# Triangular ducted toy quadcopter

**Who and why**
- For a toy retailer that orders for the Christmas season and reopens the price every year.
- Children from 8 up want a small craft that looks like a delta wing, glows in the dark and does tricks.
- A cheap product: cost decides wherever safety and flight allow it.

**What it does**
- Takes off vertically, hovers, steers and flips through 360° by remote control.
- Four ducted rotors, lit so that the pilot can tell nose, tail and right side apart.
- Flies in dry rooms and in calm air outdoors.

**Targets**
- Volume: 200,000 a year.
- Packed size: fits a tray of 300 x 240 x 60 mm.
- Flying mass: 60 g.
- Hover: 17.8 W from a 3.7 V supply, for 5 minutes per charge.
- Control range: 30 m.
- Survives a 1 m drop onto a hard floor.
- The blades cannot be touched from the side.
- A child changes the battery and a broken propeller without tools, and can see which propeller goes where.

**Must work with**
- Our existing 2.4 GHz transmitter, which carries the stop button.
- Stock USB chargers for one 3.7 V lithium cell, with the keyed two-pole A30 connector (15 A, 1 mm pins at 2.6 mm pitch).

**Standards**
- Toy safety to EN 71-1 and EN 62115.

**Maker**
- A plastics moulder with a circuit board line and hand assembly.
- Nothing it can mould weighs less than 150 g per litre.

---

**Sixty grams on one cell**

The energy comes first. 17.8 W for 5 minutes is 1.48 Wh, or 400 mAh at 3.7 V. A stock pouch cell of 20 x 38 x 7.5 mm holds that, weighs 10 g and gives 12 A at 30 C. The other cases are a flip at full thrust, a 1 m drop, a blocked rotor, and a child pushing the battery home.

A bigger propeller hovers on less power, but the tray limits it. A 60 mm propeller adds 7.5 mm to each duct's radius and pushes the nose and tail rotors out by as much. A craft 210 mm long becomes 240 mm, with no room left. A 35 mm one must move its air 45/35 = 1.3 times as fast, and needs that much more power. I take 45 mm, with three blades.

Brushless motors would run cooler, but each needs a six-switch driver. A brushed coreless motor needs one switch, and with the propeller pressed on its shaft there are no gears. I choose the 7 x 20 mm size. At 17 g of thrust I estimate 20,700 rpm and 1.0 mN m, against 1.2 rated. That takes about 1.8 A and 1.8² x 0.39 ohm = 1.3 W in the winding. At full throttle the torque rises with thrust to about 1.7 mN m: above the rating, so for bursts only, but under the 2.3 that a 4 A limit gives. The end face of the motor's lower bronze bush carries the thrust, under 0.3 N.

**Four ducts in a triangle**

Rotors in a square would put two ducts side by side at the back and make the tail broad and blunt. A diamond follows the triangle: nose at y = -60, sides at x = ±48, tail at y = 53. The nose and side rotors then all stand about 40 mm from the leading edge. Opposite rotors turn the same way, so the torques cancel. The battery goes in the middle, close to the rotors' centroid at y = -1.75.

Each duct is 49 mm at its throat, 2 mm clear of the blades. It reaches from 18 to 41 mm above the floor and the blades turn between 34 and 40, so nothing touches them from the side.

**A skin that weighs little enough**

A shell of 0.8 mm polypropylene weighs 0.72 kg/m². A 3.05 mm wall of the shop's 150 g/L foam weighs 0.46, and it is soft in a collision. A solid foam wing won't do: about 25,000 mm² of plan, less 7,500 for the ducts, 16 mm thick, is 0.28 litre or 42 g. So I core it out from below, and it comes to 20 g. The hollow has no undercuts, so it draws straight off its core.

Foam alone can't hold four motors square, and gluing 800,000 motors a year is hand work. One polypropylene frame therefore carries everything: a central tray, four arms, motor cups, feet and battery bay. The wing drops over it, and a top cover with four screws clamps it. Cover and tray each press 0.3 mm into the foam, and beads on the tray bite 1.5 mm, which takes up the foam's tolerance.

Straight side arms would reach the tray just where the battery's latches must be. Mine sweep forward by 38°, pass under the ducts' rims and end at the front of the tray, near the sockets of their leads. Each arm is an open trough, 6.2 wide and 8 high, with 0.8 mm walls; a zigzag rib keeps it from twisting. I estimate that a side push at the propeller moves it 0.9 mm per newton on the side arms, so about 2 N closes the blade gap. That is to be tested.

Thrust pulls each motor upward out of its cup. Six ribs grip the can and two sprung hooks close over its top with 0.2 mm of play. The ribs also stand the can off the wall, about 1 mm at the mouth, so the propeller's air runs down past it. A lug on the motor's end cap sits in the wire channel and stops it turning.

**Current, wires and a battery that children handle**

Each arm carries two motor leads and two light leads, pinched in forks, to a four-pole plug rated 4 A. The controller limits each motor to 4 A, stops one that stays there for 0.3 s, as a blocked one does, and holds the sum to 12 A. It allows those 12 A for 2 s in every 20 s, and 6 A for the rest, to keep the pack cool enough to touch. Both sums count what the cell gives: in hover the switches pulse the current, so four motors with 1.8 A in their windings draw only about 5 A. If it fails, a blocked motor's 7 A opens a 3.5 A fuse. The pack has its own protection board, which cuts off at 14 A.

The flight board stands on four silicone bobbins. They carry it at an estimated 180 Hz, while the rotors shake at 20,700/60 = 345 Hz, so roughly a third of the shaking reaches the gyro. Besides them, only soft leads and the barometer's unglued foam block touch the board; the battery plug snaps into the frame, so the push of plugging in never reaches it.

The pack slides up into the belly. Its connector stands off centre, so it enters one way only. Two latch arms hang from its lid and catch on ledges by 0.6 mm; the child squeezes two tabs and pulls. Two bumpers hang to 1 mm above the floor, lower than pack, latches and switch, and take a hard landing.

The lights stand beside the motors, under the propellers: blue at nose and left, green at right, red at the tail. One pip under a blade and its arm means anticlockwise, two mean clockwise.

**Making 200,000**

The big pieces are all injection moulded. The frame and propellers are polypropylene, which takes knocks. The cover, battery case and lid are ABS, which also welds well. The frame parts on its underside; windows below the motor hooks let the core form them without slides. Only the battery lid needs slides, one per latch. Pads and film are die cut, the bobbins are pressed in silicone, and motors, lights, connectors, cell, switch and screws are bought.

Assembly runs from above onto the frame: barometer pad, motors, lights; then the switch from below; flight board, battery plug, lead plugs, wing, cover, screws, propellers. The pack is built aside, welded and pushed in last. Four screws open the craft again; the welded pack is replaced whole.

**Check against the brief**

- Volume: the processes suit it, with no machined or glued structure; the mould cavities and the hours of hand assembly that 200,000 a year take are still to be worked out.
- Size: met, 258 x 210 x 46 mm over the screw heads.
- Mass: missed. It is 69 g, and about 71 with the leads. The dense foam is the main cause. The wing must be bought in 40 g/L bead foam, at extra cost: 20 x 40/150 = 5 g. That makes 56 g, and leaves 4 for duct grilles. Whether beads fill a 3 mm wall, and whether it is stiff enough to keep the ducts clear of the blades, is to be tested.
- Hover power: missed narrowly. I estimate 4.8 A x 3.7 V = 17.8 W at 69 g; the leads take it to about 18.5 W. At 60 g it falls to 18.5 x (60/71)^1.5 = 14.4 W.
- Flight time: missed. 1.48 Wh / 18.5 W is 4.8 minutes to an empty cell, and the low-voltage landing leaves 4 to 4.5. 14.4 W makes that 5.1 to 5.8, but without the grilles' drag: 3% more power takes the low end under 5, so it is to be timed with them on.
- Flip: to be tested. I estimate 113 g of full thrust at 3.7 V, 1.6 times the 69 g, but only 99 g, or 1.4 times, at 3.5 V with hot windings. Flips belong early in the charge. The controller gives full thrust for 2 s at a time, and the test must show that a flip fits into that. In the 18 s that follow, 6 A lifts little more than the craft: hover at 71 g draws 18.5/3.7 = 5.0 A, so the thrust is (6/5.0)^(2/3) = 1.13 times the weight, or 1.3 times at 60 g and 3.9 A. Whether it still climbs, steers and catches a fall on that is to be tested too.
- Range: to be tested, with a quarter-wave wire of 31 mm.
- Drop: to be tested.
- Blades from the side: met. From above and below the ducts are open and a finger can reach in; I left out grilles to save mass and thrust. Each duct must have one at both ends to stop a child's finger, the upper one removable by hand. Still to be worked out are the gaps between the bars, their seats in the foam, and how eight grilles of 4 g in all can be stiff enough: the propeller's hub turns only 0.8 mm below the deck, and a push must not bend the bars onto the blades. Their drag shortens the flight and is to be measured.
- Dry rooms: met; there are no seals. Calm air outdoors: to be tested.
- Lights: met in colour; visibility at 30 m is to be tested.
- Battery change: it needs no tools, but how hard a child must squeeze and pull, and how far the latch arms strain at each change, must be worked out and then tested. The ribs in the pack that take the plug's push also keep solder joints off the cell. At 1.1 mm long they would be close to their limit, so they are 2.2 mm long, which halves the stress; they are to be tested. Propeller change: to be tested, for the pull-off force, repeated fitting and whether children notice the pips.
- Transmitter: to be tested, with its stop button. Charger: the A30 connector fits it; its polarity, and its current against what the 400 mAh cell may take, are to be checked.
- EN 71-1 and EN 62115: missed as long as a finger can reach into the ducts; the rest is to be tested. The pack has no cooling: a whole charge at full throttle, 12 A, could bring its lid from 25 to about 75 °C. The heat from one charge grows with the current, so at 6 A the lid warms by 25 K instead of 50. The controller therefore allows full throttle for 2 s in every 20 s, which draws 24 A s, and 6 A in the other 18 s, which draws 108. A charge flown like that warms the lid by (24 x 50 + 108 x 25)/132 = 30 K, to 55 °C. Skin bears plastic at 60 °C for a minute, and a battery change is shorter. The lid's temperature is to be measured.
- Cost: not costed. That must be done before release, with the bought wing and the grilles counted in.

To do next, as the model that follows lacks both:

1. Grilles: no release before these.
2. Light wing: it holds up release too, as it must carry the grilles.

design.py (build123d, millimetres) builds the pieces and their assembly, and ends with product, the parts list, where each made piece names the folder of its shop programs. Its other words: bodies: what moves as one, the first standing still; joins: how the copies of a body hold; joints: a tree, each at 0 in the pose drawn; holds_by: the pair that keeps a setting, or hand, or load; stops: copies that meet at the end of a range; cables: drawn only; order: each copy with the way it comes from, and how far; show: about six seconds of the product at work; yearly: how many are made in a year; spec: the ratings, loads, sizes and flows of such a product; drives: what moves each axis; balances: it walks, flies, swims or balances. Part 1 of 2:

FILE: design.py
"""Delta wing toy quadcopter: a foam wing with four lit ducts, clamped to a plastic cross frame.

The nose points to -y and the pilot's left to +x. Wing, frame and flight board have their origin
under the point midway between the wing rotors; the heights of wing and frame count from the floor.
"""

import functools
import math

from build123d import *


# ---------------------------------------------------------------- rotors
ROTORS = {"nose": (0, -60), "right": (-48, 0), "tail": (0, 53), "left": (48, 0)}
SPIN = {"nose": 1, "right": -1, "tail": 1, "left": -1}  # 1: anticlockwise from above; tail and left take the hands of their opposites, so that the torques cancel
BLADE_ANGLE = {"nose": 110, "right": 116, "tail": 12, "left": 83}
LIGHT = {"nose": "Blue LED-1", "right": "Green LED-1", "tail": "Red LED-1", "left": "Blue LED-2"}

# ---------------------------------------------------------------- wing
# The scale-like grain of the skin is an etch in the mould
DECK, SEAM, UNDERSIDE, BELLY = 41, 31, 25, 18
FOAM_WALL, FOAM_DRAFT = 3.05, 0.6
# Half outlines, corner by corner (x, y, radius): nose, tip outside, tip inside, notch, shoulder, tail root, tail.
PLAN_SEAM = [(0, -124, 5), (130.5, 38, 5), (114, 56.5, 4), (87.5, 28.5, 14), (41.5, 73, 8), (33, 71, 3), (0, 90, 7)]
PLAN_DECK = [(0, -103, 10), (122.5, 43, 1), (119, 46.5, 1), (88, 13, 20), (37, 63, 4), (30, 68.5, 3), (0, 86, 5)]
PLAN_UNDER = [(0, -121, 3), (128, 38, 3), (114, 53.5, 2), (87.5, 26, 16), (41, 71, 6), (32.5, 69, 3), (0, 88, 5)]
# The shoulder: a height, and how far a drooped, a round and a bevelled corner have come from seam to deck there.
SHOULDER = [(SEAM, 0, 0, 0), (32.4, 0.005, 0.015, 0.01), (33.9, 0.015, 0.05, 0.035), (35.5, 0.05, 0.11, 0.12), (37.2, 0.15, 0.22, 0.33),
            (38.7, 0.35, 0.37, 0.59), (39.9, 0.6, 0.56, 0.8), (40.65, 0.83, 0.77, 0.93), (DECK, 1, 1, 1)]
DROOP, ROUND, BEVEL = 1, 2, 3
CORNER_KINDS = [DROOP, ROUND, BEVEL, BEVEL, BEVEL, ROUND, ROUND]
CHINE = [(SEAM, -0.15), (29, -0.08), (27.3, 0.06), (26.1, 0.28), (25.35, 0.56), (UNDERSIDE, 0.85)]  # it starts 0.3 mm proud, and so draws the seam round the edge
# The shop's foam weighs 150 g/L, four times as much as the bead foam of such toys, so the wing is cored out from below
PLAN_MOUTH = [(0, -119.5, 3), (126.6, 37.7, 2), (113.9, 52.1, 2), (87.7, 24.3, 17), (40.6, 69.7, 4), (30, 67, 3), (0, 70, 20)]
PLAN_ROOF = [(0, -102, 8), (120.6, 41.1, 1), (118.2, 44.3, 1), (88, 12, 21), (37, 62, 3), (29, 63.5, 3), (0, 68, 20)]
ROOF = DECK - FOAM_WALL
VAULT = [(BELLY - 1, 0, 0, 0), (33, 0.03, 0.09, 0.045), (35, 0.16, 0.19, 0.36), (36.2, 0.37, 0.36, 0.6), (37.2, 0.67, 0.6, 0.83), (ROOF, 1, 1, 1)]
SKID_AT, SKID_ANGLE = (88.6, -10.3), 51.2
SKID = [(15, 3.2, 0.1, 23.6), (30, 3.7, 0, 29), (31, 2.4, 0.8, 35.5)]  # length, width, shift inboard and height of its sole, its root, and its end in the vault
DUCT_D, THROAT_D, LIP_DEPTH, LIP_STEP, OUTLET_R = 50, 49, 1.4, 0.3, 1.2
SPINE_FOOT, SPINE_FOOT_Y, SPINE_TOP, SPINE_H = (37, 80), -7, (29, 57), 4.2
PAD_FOOT = [(12, 67), (23, 74.5), (35, 69), (36.5, 49), (19, 43)]
PAD_TOP = [(14, 67), (23, 73), (33, 67.5), (33.5, 51), (20, 46)]
PAD_ROOT, PAD_H = 36.5, 2.5
# The flight board's room is open at its four corners, for air and for the leads
ROOM_W, ROOM_Y, SIDE_WALL_Y, END_WALL_W, BRIDGE_L = 31, (-30.3, 23.5), (-22, 15), 22, 20
HATCH, POST_HOLE_D = (20, 32), 6.8  # under the top cover
FOAM_SQUEEZE, SEAT_SQUEEZE = 0.3, 0.3  # how far the top cover and the tray press into the foam
GATE_RELIEF = (4.5, 1.6)  # room for the scar of the cover's gate

WALL, WEB, DRAFT, FIT, ROOT_R = 1, 0.8, 0.55, 0.1, 0.3  # walls of the ABS shells and of the PP frame; ROOT_R rounds the roots of posts and lips
CATCH_PLAY, SHUT_OFF, CUP_DRAFT = 0.2, 3, 0.7  # behind each hook; the angle at which steel shuts on steel; the draft of cups and holders
FRAME_Z = 7  # underside of the frame; the feet reach from there to the floor
TRAY_W, TRAY_Y, TRAY_R, TRAY_TOP = 37, (-32, 25), 3, 21.2
TRAY_L, TRAY_AT, BAY_TOP = TRAY_Y[1] - TRAY_Y[0], (0, sum(TRAY_Y) / 2), TRAY_TOP - WEB
BEAD_X, BEAD_Y, BEAD_H = 17, ((-20.5, -11.5), (3.5, 14.5)), 1.2  # beads bite into the wing, and take up the foam's tolerance
LUGS = [*[(side * ROOM_W / 2, y, 90 - side * 90) for side in (1, -1) for y in (-15, 11)], (-4.2, ROOM_Y[0], 270), (4.2, ROOM_Y[1], 90)]  # x, y, angle
LUG_L, LUG_H = 2.5, 4  # these wedges lead the wing onto its seat
VENTS = [(0, -15, 15, 11), (-6, 9.5, 5, 7)]  # x, y, width, length
SWEEP = 38  # the wing arms run forward, under the ducts' rims
HEADING = {"nose": 90, "right": -SWEEP, "tail": 270, "left": 180 + SWEEP}
ARM_L = {"nose": 35.8, "right": 44.4, "tail": 33.7, "left": 44.4}  # from the rotor's axis to the end of the wire channel
RISE_AT = {"nose": 32.3, "right": 43.7, "tail": 32.3, "left": 43.7}  # and to where its leads rise
LED_ANGLE = {"nose": 0, "right": SWEEP - 90, "tail": 0, "left": 90 - SWEEP}  # from the arm
ARM_W, ARM_TOP, CHANNEL_W = 6.2, 15, 2.4
TRUSS_START, TRUSS_PITCH, DIAGONALS = 11.2, 5, {"nose": 4, "right": 6, "tail": 4, "left": 6}  # a zigzag rib keeps each arm from twisting
FORKS, FORK_GAP = (TRUSS_START + TRUSS_PITCH, TRUSS_START + 3 * TRUSS_PITCH), 2  # they pinch the leads; the wing's duct rests on the second
PIP_D, PIP_H, PIP_PITCH, PIPS = 1.2, 0.4, 2.5, {1: 1, -1: 2}  # one pip under an anticlockwise propeller and its arm, two under a clockwise one
CUP_D, CUP_TOP, CUP_INSIDE = 11.2, 30, 9.05
CUP_BORE, CUP_SEAT, CUP_RIB_ANGLE = 6.7, 2.9, 32  # six ribs grip the 7 mm can over its length, and the propeller's air runs down between them
CLIP_W, CLIP_ROOT, CLIP_TOP, HOOK, SLIT = 2.8, 19, 33.4, 0.45, 1.1
WINDOW_EDGE = 2.2  # the window under each hook lets the air out
FOOT_W, FOOT_TIP_W = 5.2, 3.2
LED_OFF, LED_Z, HOLDER_D, HOLDER_TOP, LED_SLOT_W, LED_SLOT_Z, LED_SLOT_ANGLE = 7.9, 19, 5.8, 20.2, 2.2, 15.8, 48
HOLDER_BORE, HOLDER_GRIP = 3.9, 3.6  # two ribs in the slit holder grip the 3.8 mm flange of an LED
POST_D, POST_CORE_D = 4.2, 2.4
GUIDE_Y, GUIDE_PLAY, BAY_MOUTH = 13.2, 0.25, (0.9, 1.6)
LEDGE_T, LEDGE_PLAY = 1.2, 0.6  # the pack's latches catch on two ledges
BUMPER_L, BUMPER_T, BUMPER_Z = 12, 1.2, 1  # in a hard landing they meet the floor before pack, latches and switch do

# ---------------------------------------------------------------- top cover
COVER_W, COVER_L, COVER_T, COVER_R, COVER_Y, COVER_Z = 27, 54, 1, 3, -5, 44.7
COVER_SCREWS = [(x, y) for y in (-22.5, 22.5) for x in (-9.2, 9.2)]  # from the cover's middle
WELL_D, WELL_DEPTH, WELL_BOSS_D, SOCKET_DEPTH, COVER_RIB_H = 4.6, 0.9, 6.4, 1.2, 1.2
POSTS = [(x, y + COVER_Y) for x, y in COVER_SCREWS]
COVER_SEAT = COVER_T - WELL_DEPTH
POST_TOP = COVER_Z + COVER_SEAT - WALL

# ---------------------------------------------------------------- screws: PWA 1.7 x 6, for plastics
SCREW_D, SCREW_L, SCREW_PITCH, WASHER_D, HEAD_D, HEAD_H = 1.7, 6, 0.65, 4.2, 3, 1.4
PILOT_D, PILOT_DEPTH, CLEAR_D, LEAD_IN = 1.38, 6, 2, 0.3

# ---------------------------------------------------------------- motor: coreless 720, 1 mm shaft
MOTOR_D, MOTOR_L, MOTOR_Z, CAN_T = 7, 20, 12, 0.3
SHAFT_D, SHAFT_OUT, BUSH_D, BUSH_L, BUSH_PLAY = 1, 6, 2, 1.6, 0.03
TUBE_D, TUBE_END, NECK_H, MAGNET_D, MAGNET_Z = 2.6, 4.4, 0.5, 5.1, (4.8, 18.8)
COIL_D, COIL_T, COIL_Z, DISC_T, COMMUTATOR_D = 6.1, 0.35, (3.4, 18.6), 0.9, 1.6
END_CAP_H, END_CAP_T, BRUSH_T = 3, 1, 0.15
MOTOR_KEY, MOTOR_KEY_X = (1.4, 2.2, 1), -2.2  # a lug on the end cap stands in the wire channel, so the can cannot turn
HOOK_Z = MOTOR_Z + MOTOR_L + CATCH_PLAY

# ---------------------------------------------------------------- propeller
PROP_D, PROP_PITCH, BLADES, PROP_Z = 45, 34, 3, 33.5
HUB_D, HUB_H, CAP_D, CAP_H = 4.8, 5.2, 3.8, 1.5
BORE_D, BORE_GRIP = 1.06, 0.9  # three crush ribs grip the 1 mm shaft
BORE_DEPTH = MOTOR_Z + MOTOR_L + SHAFT_OUT - PROP_Z  # the hub is pressed on until the shaft bottoms
BLADE_Z, BLADE_EDGE, BLADE_T, CAMBER, ROOT_ANGLE = 3.2, 0.7, 1, 0.03, 40
BLADE_CHORDS = [(1.5, 2.6), (3.5, 4), (6, 7.2), (9, 10.1), (12, 11.9), (15, 12.2), (18, 10.9), (20.2, 8.6), (21.7, 5.7), (PROP_D / 2 - 0.05, 2.4)]  # radius, chord

# ---------------------------------------------------------------- flight board
BOARD_W, BOARD_Y, BOARD_T, BOARD_R = 29, (-24.5, 9), 0.8, 2.5
# Four bobbins of 30 Shore A carry the board at about 180 Hz, half the rotors' speed in hover.
DAMPERS = [(x, y) for y in (-21, 5.7) for x in (-11.5, 11.5)]
DAMPER_D, DAMPER_WAIST, DAMPER_HOLE, DAMPER_HEAD, DAMPER_SHOULDER, DAMPER_H = 4.4, 3, 2.8, 1, 0.6, 6.5
BOARD_Z = TRAY_TOP + DAMPER_H
BOARD_TOP = BOARD_Z + BOARD_T
SOCKETS = {"nose": (0, -20.4, 0), "right": (-8.5, -13.2, 0), "tail": (-3.8, 4.4, 180), "left": (8.5, -13.2, 0)}  # x, y, angle; at 0 the leads leave toward the nose
ARM_SOCKET, ARM_PLUG, ARM_PITCH, ARM_WIRE_Z, CRIMP_L = (9.9, 5.7, 1.8), (7.6, 5, 1.5), 1.7, 1.05, 1  # Hirose DF65, pressed in from above
SWITCH_SOCKET = (12, -1, 90)
POLE_PITCH, POLE_D, POLE_HOLE = 1.25, 0.4, 0.5  # Molex PicoBlade 53047 and 51021
SOCKET_W, SOCKET_H, SOCKET_END, SOCKET_OFF, SOCKET_WALL, SOCKET_FLOOR, MATED_H = 3.2, 4.2, 1.5, 0.45, 0.4, 1, 5.7
BARO_AT, BARO_PAD, PAD_R = (8.3, -4.6), (6, 6, 6), 1  # the barometer hangs under the board, and rests on a block of open-cell foam with no adhesive
FENCE_H, FENCE_SQUEEZE = 2, 0.6  # four ribs on the deck grip the block
ANTENNA_AT, ANTENNA_D, ANTENNA_HOLE, ANTENNA_RISE, ANTENNA_RUN, ANTENNA_R, ANTENNA_TAIL = (-12.8, 1.4), 0.6, 0.8, 8, 24, 2, 1.5  # a quarter wave at 2.4 GHz
# The battery connector is an A30, as on the stock 1S chargers; two cut corners key it. Its plug snaps into the frame, and soft leads reach the board.
POWER_AT, POWER_PITCH, POWER_PIN, POWER_HOLE = (2.4, 13), 2.6, 1, 1.3
POWER_BODY, POWER_NOSE, POWER_KEY, POWER_FLANGE = (6.6, 4), (5.4, 2.8, 4), 0.9, (5.4, 1.5)
PLUG_Z, PLUG_H, PLUG_TAIL, PLUG_HOOK, PLUG_HOOK_T, POWER_BASE_H = 20.5, 7.5, 1.5, 0.65, 1.7, 3.5
PLUG_HOOK_W, PLUG_COLLAR_H = 4.8, 2  # a collar ties the hooks' roots to the cradle's walls, so that they do not splay as the deck bends
POWER_LEADS, POWER_LEAD_HOLE = [(7, 1.6), (3.8, 1.6)], 1.3
SWITCH_AT, SWITCH_BODY, SWITCH_PITCH, SWITCH_PIN_L, KNOB, KNOB_L, THROW = (15.6, 18), (3.7, 8.5, 3.5), 2, 2.5, 1.5, 3, 2  # SS12D00
SWITCH_GRIP, SWITCH_PASS = 3.5, 5  # two ribs grip the switch; its plug goes up through the deck ahead of it
LED_D, LED_FLANGE_D, LED_H, LED_LEG, LED_PITCH, LED_SLANT = 3, 3.8, 5.2, 3, 2.5, 24
POWER_WIRE, MOTOR_WIRE, LED_WIRE, SWITCH_WIRE = 1.8, 1.1, 1, 0.6  # AWG 20, 24, 28 and 30
BEND = 3.05  # a lead's least radius, in diameters
ARCH = {"right": (6.4, 3, 8, 4.2), "tail": (5, 3, 5, 3), "left": (3, 6.4, 3, 5)}  # how high over the board each lead turns to its pole

# ---------------------------------------------------------------- battery pack
CELL, CELL_SEAL, TAB_W, TAB_T, TAB_X, TAB_LAP, TAB_FOLD = (20, 38, 7.5), 2.5, 3, 0.15, 6.5, 3, 18
PACK_W, PACK_L, PACK_R, PACK_Y, PACK_Z, CASE_H, CASE_WALL, PACK_DRAFT = 24.4, 41.2, 2.2, -2.5, 6, 12, 1.05, 0.6
CELL_PLAY, CASE_RIB_Y, CASE_RIB_L = 0.25, (-13, 7, 15.5), 2.2  # ribs centre the cell, and the last two pairs carry the protection board against the plug's push
CELL_PAD, CELL_PAD_Y, CELL_PAD_SQUEEZE, CELL_RIB_Y = (17, 19, 1.5), -6.5, 0.45, (-13, 0.5)  # the pad gives as the cell swells
BAY_PAD, BAY_PAD_Y = (12, 10, 2), 0  # on the lid: it presses on the deck, and keeps the pack's barbs on their ledges
GUARD_W, GUARD_Y, GUARD_R = 21.8, (4.5, 19.2), 1.2  # the protection board, from the pack's middle
INSULATOR, INSULATOR_Y = (18, 13, 0.25), 10
CELL_Z, LID_Z, LID_LIP = PACK_Z + WALL, PACK_Z + CASE_H, 1.3
GUARD_Z = LID_Z - LID_LIP - FIT - BOARD_T  # its underside stands 1.3 mm clear of the pouch
PACK_SOCKET_AT = (POWER_AT[0], POWER_AT[1] - PACK_Y)
LATCH_X, LATCH_Y, LATCH_W, LATCH_T, LATCH_END, LATCH_PLAY = 15, -4, 11, 1.4, 1.7, 0.2
BARB, BARB_RAMP, GRIP_LIP, GRIP_RIB = 0.8, 2.5, (2.2, 1.1), 0.5
CATCH_Z = FRAME_Z + LEDGE_T


# ================================================================ drafted features
def lean(height, draft):
    return abs(height) * math.tan(math.radians(draft))


def prism(w, l, r, at, z0, z1, draft=DRAFT):
    """w x l with corners r at z0, drawn up or down to z1. It narrows by the draft, or widens if that is negative."""
    if draft < 0:
        more = lean(z1 - z0, -draft)
        return prism(w + 2 * more, l + 2 * more, r and r + more, at, z1, z0, -draft)
    with BuildPart() as p:
        with BuildSketch(Plane((*at, z0), (1, 0, 0), (0, 0, math.copysign(1, z1 - z0)))):
            RectangleRounded(w, l, r) if r else Rectangle(w, l)
        extrude(amount=abs(z1 - z0), taper=draft)
    return p.part


def turned(profile, at=(0, 0)):
    """A profile of (radius, height), revolved about an upright axis."""
    with BuildPart() as p:
        with BuildSketch(Plane.XZ):
            Polygon(*profile, align=None)
        revolve(axis=Axis.Z)
    return p.part.moved(Location(at))


def peg(d, at, z0, z1, draft=DRAFT):
    """A boss, pin or hole of diameter d at z0, drafted like a prism."""
    return turned([(0, z0), (d / 2, z0), (d / 2 - lean(z1 - z0, draft), z1), (0, z1)], at)


def pilot(at, mouth, bottom):
    """The hole for a thread-forming screw, with its lead-in."""
    r, step = PILOT_D / 2, math.copysign(LEAD_IN, bottom - mouth)
    return turned([(0, mouth), (r + LEAD_IN, mouth), (r, mouth + step), (r - lean(bottom - mouth - step, 0.55), bottom), (0, bottom)], at)


def ribbed_bore(d, across, ribs, at, z0, z1):
    """A bore of diameter d, with round crush ribs that leave a circle of diameter across."""
    with BuildPart() as p:
        with BuildSketch(Plane.XY.offset(z0)), Locations(at):
            Circle(d / 2)
            with PolarLocations(across, ribs, start_angle=90):
                Circle(across / 2, mode=Mode.SUBTRACT)
        extrude(amount=z1 - z0)
    return p.part


def largest_face(part, z):
    return part.faces().filter_by(Plane.XY).filter_by_position(Axis.Z, z - FIT / 2, z + FIT / 2).sort_by(SortBy.AREA)[-1]


def roots(part, z):
    """The edges along which ribs and bosses stand on the face at height z."""
    return [edge for wire in largest_face(part, z).inner_wires() for edge in wire.edges()]


def polar(radius, angle):
    return radius * math.cos(math.radians(angle)), radius * math.sin(math.radians(angle))


# ================================================================ wing
def outline(corners, z):
    """A half outline, mirrored and rounded, at height z."""
    ring = [*corners, *[(-x, y, r) for x, y, r in corners[-2:0:-1]]]
    with BuildSketch(Plane.XY.offset(z)) as s:
        Polygon(*[corner[:2] for corner in ring], align=None)
        for x, y, r in ring:
            fillet(s.vertices().sort_by_distance((x, y, 0))[0], r)
    return s.sketch


def between(first, last, shares):
    return [tuple(u + (v - u) * share for u, v in zip(a, b)) for a, b, share in zip(first, last, shares)]


def duct():
    """Narrowest at the seam, with a stepped lip at the inlet and a rounded outlet."""
    throat, lip, low = THROAT_D / 2, DECK - LIP_DEPTH, BELLY + OUTLET_R
    step, exit_r = throat + lean(lip - SEAM, FOAM_DRAFT), throat + lean(SEAM - low, FOAM_DRAFT)
    with BuildPart() as p:
        with BuildSketch(Plane.XZ):
            with BuildLine():
                wall = Polyline((0, DECK + 6), (DUCT_D / 2 + 0.4, DECK + 6), (DUCT_D / 2 + 0.2, DECK + 0.1), (step + LIP_STEP + 0.05, DECK - 0.3),
                                (step + LIP_STEP, lip), (step, lip), (throat, SEAM), (exit_r, low))
                outlet = TangentArc(wall @ 1, (exit_r + OUTLET_R * 0.8, BELLY), tangent=wall % 1)
                Polyline(outlet @ 1, (exit_r + OUTLET_R, BELLY - 1), (0, BELLY - 1), wall @ 0)
            make_face()
        revolve(axis=Axis.Z)
    return p.part


def skin(first, last, rows):
    return [outline(between(first, last, [row[kind] for kind in CORNER_KINDS]), row[0]) for row in rows]


def inner_walls():
    """The walls of the four ducts, and those of the board's room, which stand on the frame's tray."""
    top, seat = ROOF + 1, TRAY_TOP - SEAT_SQUEEZE
    with BuildPart() as p:
        add([peg(THROAT_D + 2 * (FOAM_WALL + lean(SEAM - BELLY, FOAM_DRAFT)), at, BELLY, top, -FOAM_DRAFT) for at in ROTORS.values()])
        for side in (1, -1):
            add(prism(FOAM_WALL, SIDE_WALL_Y[1] - SIDE_WALL_Y[0], 1, (side * (ROOM_W + FOAM_WALL) / 2, sum(SIDE_WALL_Y) / 2), seat, top, -FOAM_DRAFT))
            add(prism(7, BRIDGE_L, 0, (side * (ROOM_W / 2 + 5), 0), seat, top, -FOAM_DRAFT))
        for y in ROOM_Y:
            add(prism(END_WALL_W, 5, 1, (0, y + math.copysign(2.5, y)), seat, top, -FOAM_DRAFT))
    return p.part


@functools.cache
def make_wing():
    with BuildPart() as p:
        # Upper skin: a drooped nose, round leading edges and tips, a bevel along the trailing edge.
        loft(skin(PLAN_SEAM, PLAN_DECK, SHOULDER))
        # The edge rolls under below the seam.
        loft([outline(between(PLAN_SEAM, PLAN_UNDER, [share] * len(PLAN_SEAM)), z) for z, share in CHINE])
        # The spine between nose and tail ducts.
        with BuildSketch(Plane.XY.offset(DECK - 0.5)), Locations((0, SPINE_FOOT_Y)):
            RectangleRounded(*SPINE_FOOT, 2)
        with BuildSketch(Plane.XY.offset(DECK + SPINE_H)), Locations((0, COVER_Y)):
            RectangleRounded(*SPINE_TOP, COVER_R + 1)
        loft()
        for side in (1, -1):
            # A raised pad beside the tail duct.
            for corners, z in ((PAD_FOOT, PAD_ROOT), (PAD_TOP, DECK + PAD_H)):
                with BuildSketch(Plane.XY.offset(z)) as pad:
                    Polygon(*[(side * x, y) for x, y in corners][::-side], align=None)
                    fillet(pad.vertices(), 1)
            loft()
        # The hollow is cut after the pads, so that nothing reaches into it sideways. The ducts stand in it, and reach further down.
        loft(skin(PLAN_MOUTH, PLAN_ROOF, VAULT), ruled=True, mode=Mode.SUBTRACT)
        for side in (1, -1):
            # A shallow skid under the leading edge runs up the hollow's wall.
            for length, width, shift, z in SKID:
                with BuildSketch(Plane.XY.offset(z)), Locations(Location((side * SKID_AT[0], SKID_AT[1]), side * SKID_ANGLE)), Locations((0, shift)):
                    SlotOverall(length, width)
            loft(ruled=True)
        add(inner_walls())
        with Locations(*ROTORS.values()):
            add(duct(), mode=Mode.SUBTRACT)
        # From above: the cover's recess, the hatch under it and the holes for its posts.
        top = DECK + SPINE_H + 1
        add(prism(COVER_W + 0.6, COVER_L + 0.6, COVER_R + 0.3, (0, COVER_Y), COVER_Z + FOAM_SQUEEZE, top, -3), mode=Mode.SUBTRACT)
        add(prism(*GATE_RELIEF, 0.5, (0, COVER_Y + COVER_L / 2), COVER_Z - 0.5, top, -3), mode=Mode.SUBTRACT)
        add(prism(*HATCH, 4, (0, COVER_Y), ROOF, top, -FOAM_DRAFT), mode=Mode.SUBTRACT)
        add([peg(POST_HOLE_D, at, ROOF, top, -FOAM_DRAFT) for at in POSTS], mode=Mode.SUBTRACT)
    return p.part


# ================================================================ frame
def on_arm(rotor, z=0):
    """At a rotor's axis, with +x along its arm toward the tray."""
    return Location((*ROTORS[rotor], z), HEADING[rotor])


def cup_radius(z):
    return CUP_D / 2 - lean(z - FRAME_Z, CUP_DRAFT)


def clip_ribs():
    """A rib behind each clip bears on the top of the can."""
    depth = CUP_D - CUP_BORE
    return [prism(WALL, depth, 0, (0, side * (CUP_BORE + depth) / 2), HOOK_Z, CLIP_ROOT - 3) for side in (1, -1)]


@functools.cache
def hook_windows():
    """The two passages that run down a motor cup from under its hooks."""
    flare = lean(HOOK_Z - FRAME_Z, SHUT_OFF)
    with BuildPart() as p:
        for side in (1, -1):
            add(prism(CLIP_W + 2 * flare, 2 * flare + 3, 0, (0, side * (WINDOW_EDGE + 1.5)), FRAME_Z, HOOK_Z, SHUT_OFF))
        add(peg(2 * (cup_radius(HOOK_Z) - WEB), (0, 0), HOOK_Z, FRAME_Z, -CUP_DRAFT), mode=Mode.INTERSECT)
        add(clip_ribs(), mode=Mode.SUBTRACT)
    return p.part


def foot():
    """The cup's wall runs on down to the floor, on the side away from the arm."""
    inside, slope = CUP_D / 2 - 1.5, lean(FRAME_Z, CUP_DRAFT)
    with BuildPart() as p:
        with BuildSketch(Plane.YZ) as s:
            Polygon((-FOOT_TIP_W / 2, 0), (FOOT_TIP_W / 2, 0), (FOOT_W / 2, FRAME_Z), (-FOOT_W / 2, FRAME_Z), align=None)
            fillet(s.vertices().group_by(Axis.Y)[0], 0.8)
        extrude(amount=-CUP_D)
        add(turned([(inside + slope, 0), (CUP_D / 2 - slope, 0), (CUP_D / 2, FRAME_Z), (inside, FRAME_Z)]), mode=Mode.INTERSECT)
    return p.part


def clips():
    """Two tapered, springy fingers that hook over the motor's can, once the windows are cut under their hooks."""
    can, root = MOTOR_D / 2, CLIP_ROOT - 4
    with BuildPart() as p:
        add(turned([(can - HOOK, root), (cup_radius(root), root), (cup_radius(CLIP_TOP), CLIP_TOP), (can + 0.3, CLIP_TOP), (can - HOOK, HOOK_Z + 0.3)]))
        add(prism(CLIP_W + 2 * lean(HOOK_Z - root, SHUT_OFF), 2 * CUP_D, 0, (0, 0), root, CLIP_TOP, SHUT_OFF), mode=Mode.INTERSECT)
    return p.part


@functools.cache
def motor_cup():
    """A slotted cage with ribs that stand the motor off its wall, two clips and a foot."""
    mouth, bore = CUP_INSIDE / 2, CUP_BORE / 2
    slot = CLIP_W + 2 * (lean(HOOK_Z - CLIP_ROOT, SHUT_OFF) + SLIT)
    with BuildPart() as p:
        add(turned([(0, FRAME_Z), (CUP_D / 2, FRAME_Z), (cup_radius(CUP_TOP), CUP_TOP), (mouth, CUP_TOP), (mouth - lean(CUP_TOP - MOTOR_Z, CUP_DRAFT), MOTOR_Z), (0, MOTOR_Z)]))
        add(prism(slot, 2 * CUP_D, 0, (0, 0), CLIP_ROOT, CLIP_TOP, -DRAFT), mode=Mode.SUBTRACT)
        add(prism(CUP_D, CHANNEL_W, 0, (-CUP_D / 2, 0), CLIP_ROOT, CLIP_TOP, -DRAFT), mode=Mode.SUBTRACT)
        for angle in (CUP_RIB_ANGLE, -CUP_RIB_ANGLE, 180 + CUP_RIB_ANGLE, 180 - CUP_RIB_ANGLE):
            with Locations(Rotation(0, 0, angle)):
                add(prism(2, WALL + 0.1, 0, (bore + 0.5, 0), MOTOR_Z, CUP_TOP))
        seat, lead_in = MOTOR_Z + CUP_SEAT, CUP_TOP - 1  # only the seat is straight
        add(turned([(0, MOTOR_Z), (bore, MOTOR_Z), (bore, seat), (bore + lean(lead_in - seat, DRAFT), lead_in), (bore + 0.7, CUP_TOP), (0, CUP_TOP)]), mode=Mode.SUBTRACT)
        add(clips())
        add(hook_windows(), mode=Mode.SUBTRACT)
        add(foot())
    return p.part


def truss(rotor):
    """The trough of an arm, less the zigzag rib and the cross ribs that stand in it."""
    side, floor = ARM_W / 2 - WEB, FRAME_Z + WEB
    start, end = TRUSS_START + WEB / 2, ARM_L[rotor]
    slant, length = math.degrees(math.atan2(2 * side, TRUSS_PITCH)), math.hypot(2 * side, TRUSS_PITCH)
    with BuildPart() as p:
        add(prism(end - start, 2 * side - 0.2, 0, ((start + end) / 2, 0), floor, ARM_TOP, -DRAFT))
        for k in range(DIAGONALS[rotor]):
            with Locations(Location((TRUSS_START + (k + 0.5) * TRUSS_PITCH, 0), slant * (-1) ** k)):
                add(prism(length + WEB, WEB + 0.05, 0, (0, 0), floor, ARM_TOP), mode=Mode.SUBTRACT)
        add([prism(WALL - FIT, ARM_W, 0, (x, 0), floor, ARM_TOP) for x in FORKS], mode=Mode.SUBTRACT)
        with Locations(on_arm(rotor).inverse()):  # it ends at the tray's wall
            add(prism(TRAY_W, TRAY_L, TRAY_R, TRAY_AT, FRAME_Z, TRAY_TOP), mode=Mode.SUBTRACT)
    return [pocket for pocket in p.solids() if pocket.volume > 15]


def arm(rotor):
    """One arm with its motor cup and the holder of its LED. It runs on into the tray."""
    start, end, led = CUP_BORE / 2 + 0.5, ARM_L[rotor], polar(LED_OFF, LED_ANGLE[rotor])
    with BuildPart() as p:
        add(prism(end - start, ARM_W, 0, ((start + end) / 2, 0), FRAME_Z, ARM_TOP))
        add(peg(CUP_D - WALL, (0, 0), FRAME_Z, ARM_TOP), mode=Mode.SUBTRACT)
        add(truss(rotor), mode=Mode.SUBTRACT)
        add([prism(WALL - FIT - 2 * lean(ARM_TOP - FRAME_Z - WEB, DRAFT), WALL + 0.2, 0, (x, side * (FORK_GAP + WALL + 0.2) / 2), ARM_TOP, BELLY) for x in FORKS for side in (1, -1)])
        add([peg(PIP_D, (TRUSS_START + k * PIP_PITCH, 0), FRAME_Z, FRAME_Z - PIP_H, 15) for k in range(PIPS[SPIN[rotor]])])
        add(motor_cup())
        add(peg(HOLDER_D, led, FRAME_Z, HOLDER_TOP, CUP_DRAFT))
        if LED_ANGLE[rotor]:  # beside the arm: a web ties the holder on, and a slot lets the leads out
            add(prism(3.4, 2.6, 0, (led[0] + 0.7, math.copysign(ARM_W / 2 + 0.3, led[1])), FRAME_Z, ARM_TOP - 0.2))
            with Locations(Location(led, -math.copysign(LED_SLOT_ANGLE, led[1]))):
                add(prism(HOLDER_D / 2 + 0.5, LED_SLOT_W, 0, (HOLDER_D / 4, 0), LED_SLOT_Z, HOLDER_TOP + 0.5, -1), mode=Mode.SUBTRACT)
        add(peg(LED_D + 0.3, led, LED_Z, FRAME_Z + WEB, CUP_DRAFT), mode=Mode.SUBTRACT)
        bore = HOLDER_BORE / 2
        add(ribbed_bore(HOLDER_BORE, HOLDER_GRIP, 2, led, LED_Z, HOLDER_TOP), mode=Mode.SUBTRACT)
        add(turned([(0, HOLDER_TOP - LEAD_IN), (bore - 0.2, HOLDER_TOP - LEAD_IN), (bore + 0.1, HOLDER_TOP), (0, HOLDER_TOP)], led), mode=Mode.SUBTRACT)
        # One groove is the cup's slot, and the way by which the motor's leads climb onto the arm.
        rear, front = -CUP_INSIDE / 2 + 0.5, LED_OFF + HOLDER_D / 2 + 0.1
        add(prism(front - rear, CHANNEL_W, 0, ((front + rear) / 2, 0), FRAME_Z + WEB, CLIP_TOP, -DRAFT), mode=Mode.SUBTRACT)
    return p.part


def lug():
    """Its origin is on the face of the wing's wall."""
    with BuildPart() as p:
        add(prism(LUG_L, WALL - FIT, 0, (-LUG_L / 2 - FIT, 0), TRAY_TOP, TRAY_TOP + LUG_H))
        chamfer(p.edges().filter_by(Axis.Y).group_by(Axis.Z)[-1].sort_by(Axis.X)[-1], LUG_L - WEB)
    return p.part


def latch_room():
    """The room for the pack's latches, between the edges of the two ledges."""
    return prism(2 * (LATCH_X + LATCH_PLAY + lean(LEDGE_T, SHUT_OFF)), TRAY_L, 0, (0, LATCH_Y), FRAME_Z, TRAY_TOP, SHUT_OFF)


def plug_room():
    """The inside of the battery plug's cradle, up to its hooks."""
    return prism(POWER_BODY[0] + 2 * FIT, POWER_BODY[1] + 2 * FIT, 0, POWER_AT, PLUG_Z + PLUG_H + FIT, BAY_TOP - FIT, -SHUT_OFF)


def plug_cradle():
    """The plug's flange rests on two walls, and two hooks keep it down as the pack is pushed on."""
    (x, y), top = POWER_AT, PLUG_Z + PLUG_H + FIT
    end, slope = POWER_BODY[0] / 2 + FIT, lean(top - TRAY_TOP, SHUT_OFF)
    along, across = 2 * (end + PLUG_HOOK_T + slope), POWER_BODY[1] + 2 * (FIT + WEB + slope)
    with BuildPart() as p:
        add(prism(POWER_BODY[0] - 1, across, 0, POWER_AT, TRAY_TOP, PLUG_Z + PLUG_H - POWER_FLANGE[1], SHUT_OFF))
        add(prism(along, across, 0, POWER_AT, TRAY_TOP, TRAY_TOP + PLUG_COLLAR_H, SHUT_OFF))
        add(peg(2 * WALL, (x + along / 2, y + across / 2), TRAY_TOP, TRAY_TOP + PLUG_COLLAR_H, SHUT_OFF))  # it joins the collar's corner to the post beside it
        with BuildPart(mode=Mode.ADD):
            with BuildSketch(Plane.XZ.offset(-y)), Locations((x, 0)):
                half = [(end + PLUG_HOOK_T + slope, TRAY_TOP), (end + WEB + FIT, top + 1.2), (end, top + 1.2), (end - PLUG_HOOK, top + 0.3), (end - PLUG_HOOK, top)]
                Polygon(*half, *[(-u, v) for u, v in half[::-1]], align=None)
            extrude(amount=POWER_BODY[1], both=True)
            add(prism(3 * POWER_BODY[0], PLUG_HOOK_W, 0, POWER_AT, TRAY_TOP, top + 1.2, SHUT_OFF), mode=Mode.INTERSECT)
    return p.part


@functools.cache
def battery_bay():
    """The hollow under the tray's deck, and the cores that rise from it into the posts and the plug's cradle."""
    below, notch = FRAME_Z - 0.01, LATCH_W + 2 * LEDGE_PLAY
    switch_w, switch_l = SWITCH_BODY[0] + 2 * FIT, SWITCH_BODY[1] + 2 * FIT
    room_w, room_l, room_r = PACK_W + 2 * GUIDE_PLAY, PACK_L + 2 * GUIDE_PLAY, PACK_R + GUIDE_PLAY
    with BuildPart() as p:
        add(prism(TRAY_W - 2 * WEB, TRAY_L - 2 * WEB, TRAY_R - WEB, TRAY_AT, FRAME_Z, BAY_TOP))
        fillet(p.edges().group_by(Axis.Z)[-1], WEB / 2)
        for rotor in ROTORS:  # the wall folds in round each wire chimney; those of nose and tail guide the pack's ends
            with Locations(on_arm(rotor)):
                add(prism(20, CHANNEL_W + 2 * WEB, 0.5, (ARM_L[rotor] + WEB - 10, 0), below, TRAY_TOP, -DRAFT), mode=Mode.SUBTRACT)
                add(prism(20, CHANNEL_W + 0.2, 0, (ARM_L[rotor] - 9, 0), FRAME_Z, ARM_TOP - WEB))
        add(prism(TRAY_W - 2 * WEB, TRAY_L - 2 * WEB, TRAY_R - WEB, TRAY_AT, FRAME_Z, BAY_TOP), mode=Mode.INTERSECT)
        for side in (1, -1):  # ribs guide the pack; between two of them lies each ledge
            add(prism(10, notch + 2 * WEB + 0.2, 0, (side * (room_w / 2 + 5), LATCH_Y), below, TRAY_TOP, -DRAFT), mode=Mode.SUBTRACT)
            add(prism(10, WEB - FIT, 0, (side * (room_w / 2 + 5), GUIDE_Y), below, TRAY_TOP, -DRAFT), mode=Mode.SUBTRACT)
        add(prism(TRAY_W, notch, 0, (0, LATCH_Y), FRAME_Z, BAY_TOP) & latch_room())
        # The switch's pocket, with a shoulder at each end and a rib on each side.
        add(prism(switch_w + 2 * WEB + 2, switch_l + 2 * WEB + 2, 0, (SWITCH_AT[0] + 1, SWITCH_AT[1] + 1), below, TRAY_TOP, -DRAFT), mode=Mode.SUBTRACT)
        with BuildSketch(Plane.XY.offset(FRAME_Z)), Locations(SWITCH_AT):
            Rectangle(switch_w, switch_l)
            with GridLocations(SWITCH_GRIP + 1, 0, 2, 1):
                Circle(0.5, mode=Mode.SUBTRACT)
        extrude(amount=SWITCH_BODY[2], taper=DRAFT)
        add(prism(SWITCH_GRIP, switch_l - 1.6, 0, SWITCH_AT, FRAME_Z, BAY_TOP))
        # The pack's own room, with a lead-in at its mouth.
        add(prism(room_w, room_l, room_r, (0, PACK_Y), BAY_TOP, FRAME_Z, -DRAFT))
        add(prism(room_w, room_l, room_r, (0, PACK_Y), FRAME_Z + BAY_MOUTH[1], FRAME_Z, -math.degrees(math.atan2(*BAY_MOUTH))))
        add([peg(POST_CORE_D, at, BAY_TOP, POST_TOP - PILOT_DEPTH - WEB) for at in POSTS])
        add(plug_room())
    return p.part


@functools.cache
def make_frame():
    with BuildPart() as p:
        add(prism(TRAY_W, TRAY_L, TRAY_R, TRAY_AT, FRAME_Z, TRAY_TOP))
        add([peg(POST_D, at, TRAY_TOP, POST_TOP) for at in POSTS])
        fillet(roots(p, TRAY_TOP), ROOT_R)
        for rotor in ROTORS:
            with Locations(on_arm(rotor)):
                add(arm(rotor))
        add(plug_cradle())
        with Locations(BARO_AT), PolarLocations((BARO_PAD[0] - FENCE_SQUEEZE + WEB) / 2, 4):
            add(prism(WEB, BARO_PAD[0] - 2 * PAD_R, 0, (0, 0), TRAY_TOP, TRAY_TOP + FENCE_H, 1))
        for side in (1, -1):
            add([prism(WEB + FIT, y1 - y0, 0, (side * BEAD_X, (y0 + y1) / 2), TRAY_TOP, TRAY_TOP + BEAD_H, 3) for y0, y1 in BEAD_Y])
        for x, y, angle in LUGS:
            with Locations(Location((x, y), angle)):
                add(lug())
        add([prism(BUMPER_L, BUMPER_T, 0.5, (0, y - math.copysign(WEB - BUMPER_T / 2, y)), FRAME_Z, BUMPER_Z, 1) for y in TRAY_Y])
        add(battery_bay(), mode=Mode.SUBTRACT)
        for rotor in ROTORS:  # the leads rise through a chimney at the end of each arm
            with Locations(on_arm(rotor)):
                start, end = FORKS[1] + WALL, ARM_L[rotor]
                add(prism(end - start, CHANNEL_W, 0, ((start + end) / 2, 0), ARM_TOP, TRAY_TOP + 0.5, -DRAFT), mode=Mode.SUBTRACT)
        # Over each ledge, wall and deck are open.
        add(prism(TRAY_W + 2, LATCH_W + 2 * LEDGE_PLAY, 0, (0, LATCH_Y), CATCH_Z, TRAY_TOP, -DRAFT) - latch_room(), mode=Mode.SUBTRACT)
        add([pilot(at, POST_TOP, POST_TOP - PILOT_DEPTH) for at in POSTS], mode=Mode.SUBTRACT)
        # Openings in the deck: for the dampers, for the switch's plug and leads, and for air.
        add([peg(DAMPER_HOLE, at, BAY_TOP, TRAY_TOP, 0) for at in DAMPERS], mode=Mode.SUBTRACT)
        add(prism(SWITCH_GRIP - 0.2, SWITCH_PASS, 0.5, SWITCH_AT, BAY_TOP, TRAY_TOP, -3), mode=Mode.SUBTRACT)
        add([prism(w, l, 1, (x, y), BAY_TOP, TRAY_TOP, -3) for x, y, w, l in VENTS], mode=Mode.SUBTRACT)
    return p.part


# ================================================================ top cover
@functools.cache
def make_top_cover():
    """Its origin is the middle of its underside."""
    on_post = COVER_SEAT - WALL
    with BuildPart() as p:
        with BuildSketch():
            RectangleRounded(COVER_W, COVER_L, COVER_R)
        extrude(amount=COVER_T, taper=3)
        fillet(p.edges().group_by(Axis.Z)[-1], 0.5)
        rim = p.edges().group_by(Axis.Z)[0]
        # A rib in the wing's hatch, and four sockets that sit on the posts
        add(prism(HATCH[0] - 0.2, HATCH[1] - 0.2, 4, (0, 0), 0, -COVER_RIB_H, 1))
        add(prism(HATCH[0] - 2.2, HATCH[1] - 2.2, 3, (0, 0), 0, -COVER_RIB_H, -1), mode=Mode.SUBTRACT)
        add([peg(WELL_BOSS_D, at, 0, on_post - SOCKET_DEPTH, 1) for at in COVER_SCREWS])
        fillet(p.edges().filter_by_position(Axis.Z, -FIT / 2, FIT / 2) - rim, ROOT_R)
        for at in COVER_SCREWS:
            add(peg(POST_D - 2 * lean(POST_TOP - TRAY_TOP, DRAFT) + 2 * FIT, at, on_post, on_post - SOCKET_DEPTH, -6), mode=Mode.SUBTRACT)
            add(peg(WELL_D, at, COVER_SEAT, COVER_T, -2), mode=Mode.SUBTRACT)
        with Locations(*COVER_SCREWS):
            Hole(CLEAR_D / 2)
    return p.part


# ================================================================ propellers
def blade_line(radius, chord):
    """Trailing edge, middle and leading edge of a blade's underside, as (y, z). The pitch is the same at every radius, except near the hub, where the angle is capped."""
    angle = min(math.degrees(math.atan(PROP_PITCH / (2 * math.pi * radius))), ROOT_ANGLE)
    y, z = polar(chord / 2, angle)
    low = BLADE_Z - BLADE_EDGE / 2
    return [(-y, low - z), (0, low + CAMBER * chord), (y, low + z)]


@functools.cache
def plain_propeller():
    """Three cambered paddle blades on a domed hub; its origin is the hub's lower face."""
    with BuildPart() as blade:
        for radius, chord in BLADE_CHORDS:
            under = blade_line(radius, chord)
            over = [(y, z + rise) for (y, z), rise in zip(under, (BLADE_EDGE, BLADE_T, BLADE_EDGE))]
            with BuildSketch(Plane.YZ.offset(radius)):
                with BuildLine():
                    ThreePointArc(*under)
                    Line(under[2], over[2])
                    ThreePointArc(*over[::-1])
                    Line(over[0], under[0])
                make_face()
        loft()
    with BuildPart() as p:
        with BuildSketch(Plane.XZ) as hub:
            Polygon((BORE_D / 2 + LEAD_IN, 0), (HUB_D / 2, 0), (HUB_D / 2, HUB_H - 0.5), (CAP_D / 2, HUB_H), (CAP_D / 2 - 0.1, HUB_H + CAP_H),
                    (0, HUB_H + CAP_H), (0, BORE_D / 2 + LEAD_IN), align=None)
            fillet(hub.vertices().sort_by_distance((CAP_D / 2, HUB_H + CAP_H, 0))[0], 1.3)
        revolve(axis=Axis.Z)
        add(ribbed_bore(BORE_D, BORE_GRIP, 3, (0, 0), 0, BORE_DEPTH), mode=Mode.SUBTRACT)
        with PolarLocations(0, BLADES):
            add(blade.part)
    return p.part


def blade_pips(spin):
    """They stand under each blade and tell its hand"""
    with BuildPart() as p:
        for k in range(PIPS[spin]):
            under = BLADE_Z - BLADE_EDGE / 2 + CAMBER * BLADE_CHORDS[4][1]
            with PolarLocations(BLADE_CHORDS[4][0] + k * PIP_PITCH, BLADES):
                add(peg(PIP_D + 0.3, (0, 0), under + BLADE_T / 2, under - PIP_H, 15))
    return p.part


@functools.cache
def make_propeller_ccw():
    with BuildPart() as p:
        add(plain_propeller())
        add(blade_pips(1))
    return p.part


@functools.cache
def make_propeller_cw():
    with BuildPart() as p:
        add(plain_propeller())
        mirror(about=Plane.XZ, mode=Mode.REPLACE)
        add(blade_pips(-1))
    return p.part


# ================================================================ motor (bought); the origin is its lower end
def make_motor_stator():
    """The drawn can, its bearing tube, the magnet that stands on the tube inside the winding, and the end cap with two leaf brushes."""
    r, inside, top = MOTOR_D / 2, MOTOR_D / 2 - CAN_T, MOTOR_L - CAN_T - 0.2
    with BuildPart() as p:
        add(turned([(inside, 0), (r - 0.15, 0), (r, 0.3), (r, MOTOR_L - 0.1), (r - 0.1, MOTOR_L), (TUBE_D / 2, MOTOR_L), (TUBE_D / 2, MOTOR_L + NECK_H),
                    (BUSH_D / 2, MOTOR_L + NECK_H), (BUSH_D / 2, TUBE_END), (TUBE_D / 2, TUBE_END), (TUBE_D / 2, top), (inside, top)]))
        add(turned([(TUBE_D / 2, MAGNET_Z[0]), (MAGNET_D / 2, MAGNET_Z[0]), (MAGNET_D / 2, MAGNET_Z[1]), (TUBE_D / 2, MAGNET_Z[1])]))
        add(turned([(0, 0), (inside, 0), (inside, END_CAP_H), (inside - 0.6, END_CAP_H), (inside - 0.6, END_CAP_T), (0, END_CAP_T)]))
        with BuildSketch(Plane.XY.offset(END_CAP_T + 0.6)):
            with PolarLocations(0, 2), Locations((1, (COMMUTATOR_D + BRUSH_T) / 2 + 0.01)):
                Rectangle(3.4, BRUSH_T)
        extrude(amount=0.9)
        add(prism(*MOTOR_KEY[:2], 0.3, (MOTOR_KEY_X, 0), 0, -MOTOR_KEY[2], 5))
    return p.part


def make_motor_bush():
    with BuildPart() as p:
        with BuildSketch():
            Circle(BUSH_D / 2)
            Circle((SHAFT_D + BUSH_PLAY) / 2, mode=Mode.SUBTRACT)
        extrude(amount=BUSH_L)
    return p.part


def make_motor_rotor():
    """Shaft, commutator, and the self-supporting cup winding on its disc."""
    shaft, end, top = SHAFT_D / 2, END_CAP_T + 0.05, MOTOR_L + SHAFT_OUT
    with BuildPart() as p:
        add(turned([(0, end), (shaft, end), (shaft, end + 0.3), (COMMUTATOR_D / 2, end + 0.3), (COMMUTATOR_D / 2, COIL_Z[0]), (COIL_D / 2, COIL_Z[0]),
                    (COIL_D / 2, COIL_Z[1]), (COIL_D / 2 - COIL_T, COIL_Z[1]), (COIL_D / 2 - COIL_T, COIL_Z[0] + DISC_T), (shaft, COIL_Z[0] + DISC_T),
                    (shaft, top - 0.15), (shaft - 0.15, top), (0, top)]))
    return p.part


# ================================================================ flight board and what stands on it
def poles(count, pitch=POLE_PITCH):
    return [((k - (count - 1) / 2) * pitch, 0) for k in range(count)]


def on_board(x, y, angle, z=BOARD_TOP):
    return Location((x, y, z), angle)


def power_poles(at=(0, 0)):
    """Plus, then minus."""
    return [(at[0] + side * POWER_PITCH / 2, at[1]) for side in (1, -1)]


def make_flight_board():
    with BuildPart() as p:
        with BuildSketch():
            with Locations((0, sum(BOARD_Y) / 2)):
                RectangleRounded(BOARD_W, BOARD_Y[1] - BOARD_Y[0], BOARD_R)
            with Locations(*DAMPERS):
                Circle(DAMPER_HOLE / 2, mode=Mode.SUBTRACT)
            with Locations(on_board(*SWITCH_SOCKET, z=0)), Locations(*poles(2)):
                Circle(POLE_HOLE / 2, mode=Mode.SUBTRACT)
            with Locations(*POWER_LEADS):
                Circle(POWER_LEAD_HOLE / 2, mode=Mode.SUBTRACT)
            with Locations(ANTENNA_AT):
                Circle(ANTENNA_HOLE / 2, mode=Mode.SUBTRACT)
        extrude(amount=BOARD_T)
    return p.part

def make_damper():
    """A silicone bobbin, alike at both ends, that buttons into deck and board; its origin is on the deck.

    The tails by which it is pulled through are cut off afterwards, and left out"""
    rim, waist = DAMPER_D / 2, DAMPER_WAIST / 2
    with BuildPart() as p:
        add(turned([(0, -BOARD_T - DAMPER_HEAD), (waist - 0.4, -BOARD_T - DAMPER_HEAD), (rim, -BOARD_T - 0.4), (rim, -BOARD_T), (waist, -BOARD_T), (waist, 0), (rim, 0),
                    (rim, DAMPER_SHOULDER), (waist, 2 * DAMPER_SHOULDER), (waist, DAMPER_H / 2), (0, DAMPER_H / 2)]))
        mirror(about=Plane.XY.offset(DAMPER_H / 2))
    return p.part


def die_cut(w, l, t):
    with BuildPart() as p:
        with BuildSketch():
            RectangleRounded(w, l, PAD_R)
        extrude(amount=t)
    return p.part


def make_barometer_pad():
    return die_cut(*BARO_PAD)


def make_antenna():
    """Its origin is where it leaves the board. It points aft, away from the motors' leads."""
    with BuildPart() as p:
        with BuildLine(Plane.YZ):
            FilletPolyline((0, -ANTENNA_TAIL), (0, ANTENNA_RISE), (ANTENNA_RUN, ANTENNA_RISE), radius=ANTENNA_R)
        with BuildSketch(Plane.XY.offset(-ANTENNA_TAIL)):
            Circle(ANTENNA_D / 2)
        sweep()
    return p.part


def make_arm_socket():
    """A flat tray with four blades, open toward the leads, so that its plug goes in one way only; its origin is its middle, on the board."""
    (w, l, h), floor = ARM_SOCKET, ARM_SOCKET[2] - ARM_PLUG[2]
    with BuildPart() as p:
        add(prism(w, l, 0, (0, 0), 0, h, 0))
        add(prism(ARM_PLUG[0], ARM_PLUG[1], 0, (0, (ARM_PLUG[1] - l) / 2), floor, h, 0), mode=Mode.SUBTRACT)
        add([prism(0.2, 1.4, 0, (x, 1), floor, h - 0.5, 0) for x, _ in poles(4, ARM_PITCH)])
    return p.part


def make_arm_plug():
    (w, l, h), top, mouth = ARM_PLUG, ARM_SOCKET[2], -ARM_SOCKET[1] / 2
    with BuildPart() as p:
        add(prism(w + 0.03, l, 0, (0, mouth + l / 2), top - h, top, 0))
        add([prism(0.2, 1.4, 0, (x, 1), top - h, top - 0.4, 0) for x, _ in poles(4, ARM_PITCH)], mode=Mode.SUBTRACT)
        with BuildSketch(Plane.XZ.offset(-mouth)), Locations((0, ARM_WIRE_Z)), Locations(*poles(4, ARM_PITCH)):
            Circle(MOTOR_WIRE / 2 + 0.05)
        extrude(amount=-CRIMP_L, mode=Mode.SUBTRACT)
    return p.part


def make_switch_socket():
    """A shrouded header with a key slot; its origin is the middle of its pins, on the board."""
    length = POLE_PITCH + 2 * SOCKET_END
    with BuildPart() as p:
        add(prism(length, SOCKET_W, 0, (0, SOCKET_OFF), 0, SOCKET_H, 0))
        add(prism(length - 2 * SOCKET_WALL, SOCKET_W - 2 * SOCKET_WALL, 0, (0, SOCKET_OFF), SOCKET_FLOOR, SOCKET_H, 0), mode=Mode.SUBTRACT)
        add(prism(1.2, 1, 0, (0, SOCKET_OFF + SOCKET_W / 2), 2, SOCKET_H, 0), mode=Mode.SUBTRACT)
        add([peg(POLE_D, at, -2, 3, 0) for at in poles(2)])
    return p.part


def make_switch_plug():
    length, grip = POLE_PITCH + 2 * SOCKET_END, 0.03 - 2 * SOCKET_WALL
    with BuildPart() as p:
        add(prism(length + grip, SOCKET_W + grip, 0, (0, SOCKET_OFF), SOCKET_FLOOR, SOCKET_H + 0.3, 0))
        add(prism(length, SOCKET_W, 0, (0, SOCKET_OFF), SOCKET_H + 0.3, MATED_H, 0))
        add(prism(1, 0.8, 0, (0, SOCKET_OFF + SOCKET_W / 2 - 0.4), 2.2, MATED_H, 0))  # the key
        add([peg(POLE_D, at, SOCKET_FLOOR, 3.2, 0) for at in poles(2)], mode=Mode.SUBTRACT)
        add([peg(SWITCH_WIRE + 0.1, at, MATED_H, MATED_H - 0.6, 0) for at in poles(2)], mode=Mode.SUBTRACT)
    return p.part


def keyed_nose(play, z):
    """The nose of the battery connector, standing at height z, with two corners cut."""
    w, l, h = POWER_NOSE
    with BuildPart() as p:
        with BuildSketch(Plane.XY.offset(z)) as s:
            Rectangle(w + play, l + play)
            chamfer(s.vertices().group_by(Axis.Y)[-1], POWER_KEY)
        extrude(amount=h)
    return p.part


def make_battery_plug():
    """Two pins in a shroud; its origin is the middle of its mouth."""
    with BuildPart() as p:
        add(prism(*POWER_BODY, 0.4, (0, 0), 0, PLUG_H, 0))
        add(prism(POWER_BODY[0], POWER_FLANGE[0], 0.4, (0, 0), PLUG_H - POWER_FLANGE[1], PLUG_H, 0))
        add(keyed_nose(FIT, 0), mode=Mode.SUBTRACT)
        chamfer(largest_face(p, 0).inner_wires()[0].edges(), LEAD_IN)
        tip, r = 0.6, POWER_PIN / 2
        add([turned([(0, tip), (r - 0.25, tip), (r, tip + 0.5), (r, PLUG_H + PLUG_TAIL), (0, PLUG_H + PLUG_TAIL)], at) for at in power_poles()])
    return p.part


def make_switch_body():
    """Its origin is the middle of its lower face."""
    w, l, h = SWITCH_BODY
    with BuildPart() as p:
        add(prism(w, l, 0, (0, 0), 0, h, 0))
        add(prism(w - 1, KNOB + 2 * THROW + 1, 0, (0, 0), 0.4, 2, 0), mode=Mode.SUBTRACT)
        add(prism(KNOB + 0.2, KNOB + THROW, 0, (0, 0), 0, 0.4, 0), mode=Mode.SUBTRACT)
        add([prism(0.4, 0.6, 0, (0, k * SWITCH_PITCH), h, h + SWITCH_PIN_L, 0) for k in (-1, 0, 1)])
    return p.part


def make_switch_slider():
    with BuildPart() as p:
        add(prism(SWITCH_BODY[0] - 1.1, KNOB + THROW + 0.8, 0, (0, 0), 0.4, 2, 0))
        add(prism(KNOB, KNOB, 0, (0, 0), 0.4, -KNOB_L, 0))
    return p.part


def make_led():
    """A 3 mm lamp; its origin is under its flange."""
    with BuildPart() as p:
        with BuildSketch(Plane.XZ) as s:
            Polygon((0, 0), (LED_FLANGE_D / 2, 0), (LED_FLANGE_D / 2, 1), (LED_D / 2, 1), (LED_D / 2, LED_H), (0, LED_H), align=None)
            fillet(s.vertices().sort_by_distance((LED_D / 2, LED_H, 0))[0], LED_D / 2 - 0.1)
        revolve(axis=Axis.Z)
        add([prism(0.45, 0.45, 0, (side * LED_PITCH / 2, 0), 0, -LED_LEG, 0) for side in (1, -1)])
    return p.part


def make_screw():
    """Its origin is under the middle of its washer head."""
    r = SCREW_D / 2
    with BuildPart() as p:
        with BuildSketch(Plane.XZ) as s:
            Polygon((0, -SCREW_L), (0.3, -SCREW_L), (r, 1 - SCREW_L), (r, 0), (WASHER_D / 2, 0), (WASHER_D / 2, 0.35), (HEAD_D / 2, 0.45), (HEAD_D / 2, HEAD_H), (0, HEAD_H), align=None)
            fillet(s.vertices().sort_by_distance((HEAD_D / 2, HEAD_H, 0))[0], 0.7)
        revolve(axis=Axis.Z)
        for plane in (Plane.XZ, Plane.YZ):  # cross recess
            with BuildSketch(plane):
                Polygon((-0.3, HEAD_H - 0.9), (0.3, HEAD_H - 0.9), (0.95, HEAD_H + 0.1), (-0.95, HEAD_H + 0.1), align=None)
            extrude(amount=0.2, both=True, mode=Mode.SUBTRACT)
    return p.part


# ================================================================ battery pack
@functools.cache
def make_battery_case():
    """Its origin is the middle of its underside."""
    rib = CELL[0] / 2 + CELL_PLAY
    with BuildPart() as p:
        add(prism(PACK_W, PACK_L, PACK_R, (0, 0), CASE_H, 0, PACK_DRAFT))
        fillet(p.edges().group_by(Axis.Z)[0], 0.8)
        add(prism(PACK_W - 2 * CASE_WALL, PACK_L - 2 * CASE_WALL, PACK_R - CASE_WALL, (0, 0), CASE_H, WALL, PACK_DRAFT), mode=Mode.SUBTRACT)
        fillet(p.edges().filter_by_position(Axis.Z, WALL - FIT / 2, WALL + FIT / 2), 0.5)
        add([prism(WALL + 0.3, CASE_RIB_L, 0, (side * (rib + (WALL + 0.3) / 2), y), WALL, GUARD_Z - PACK_Z, PACK_DRAFT) for side in (1, -1) for y in CASE_RIB_Y])
    return p.part
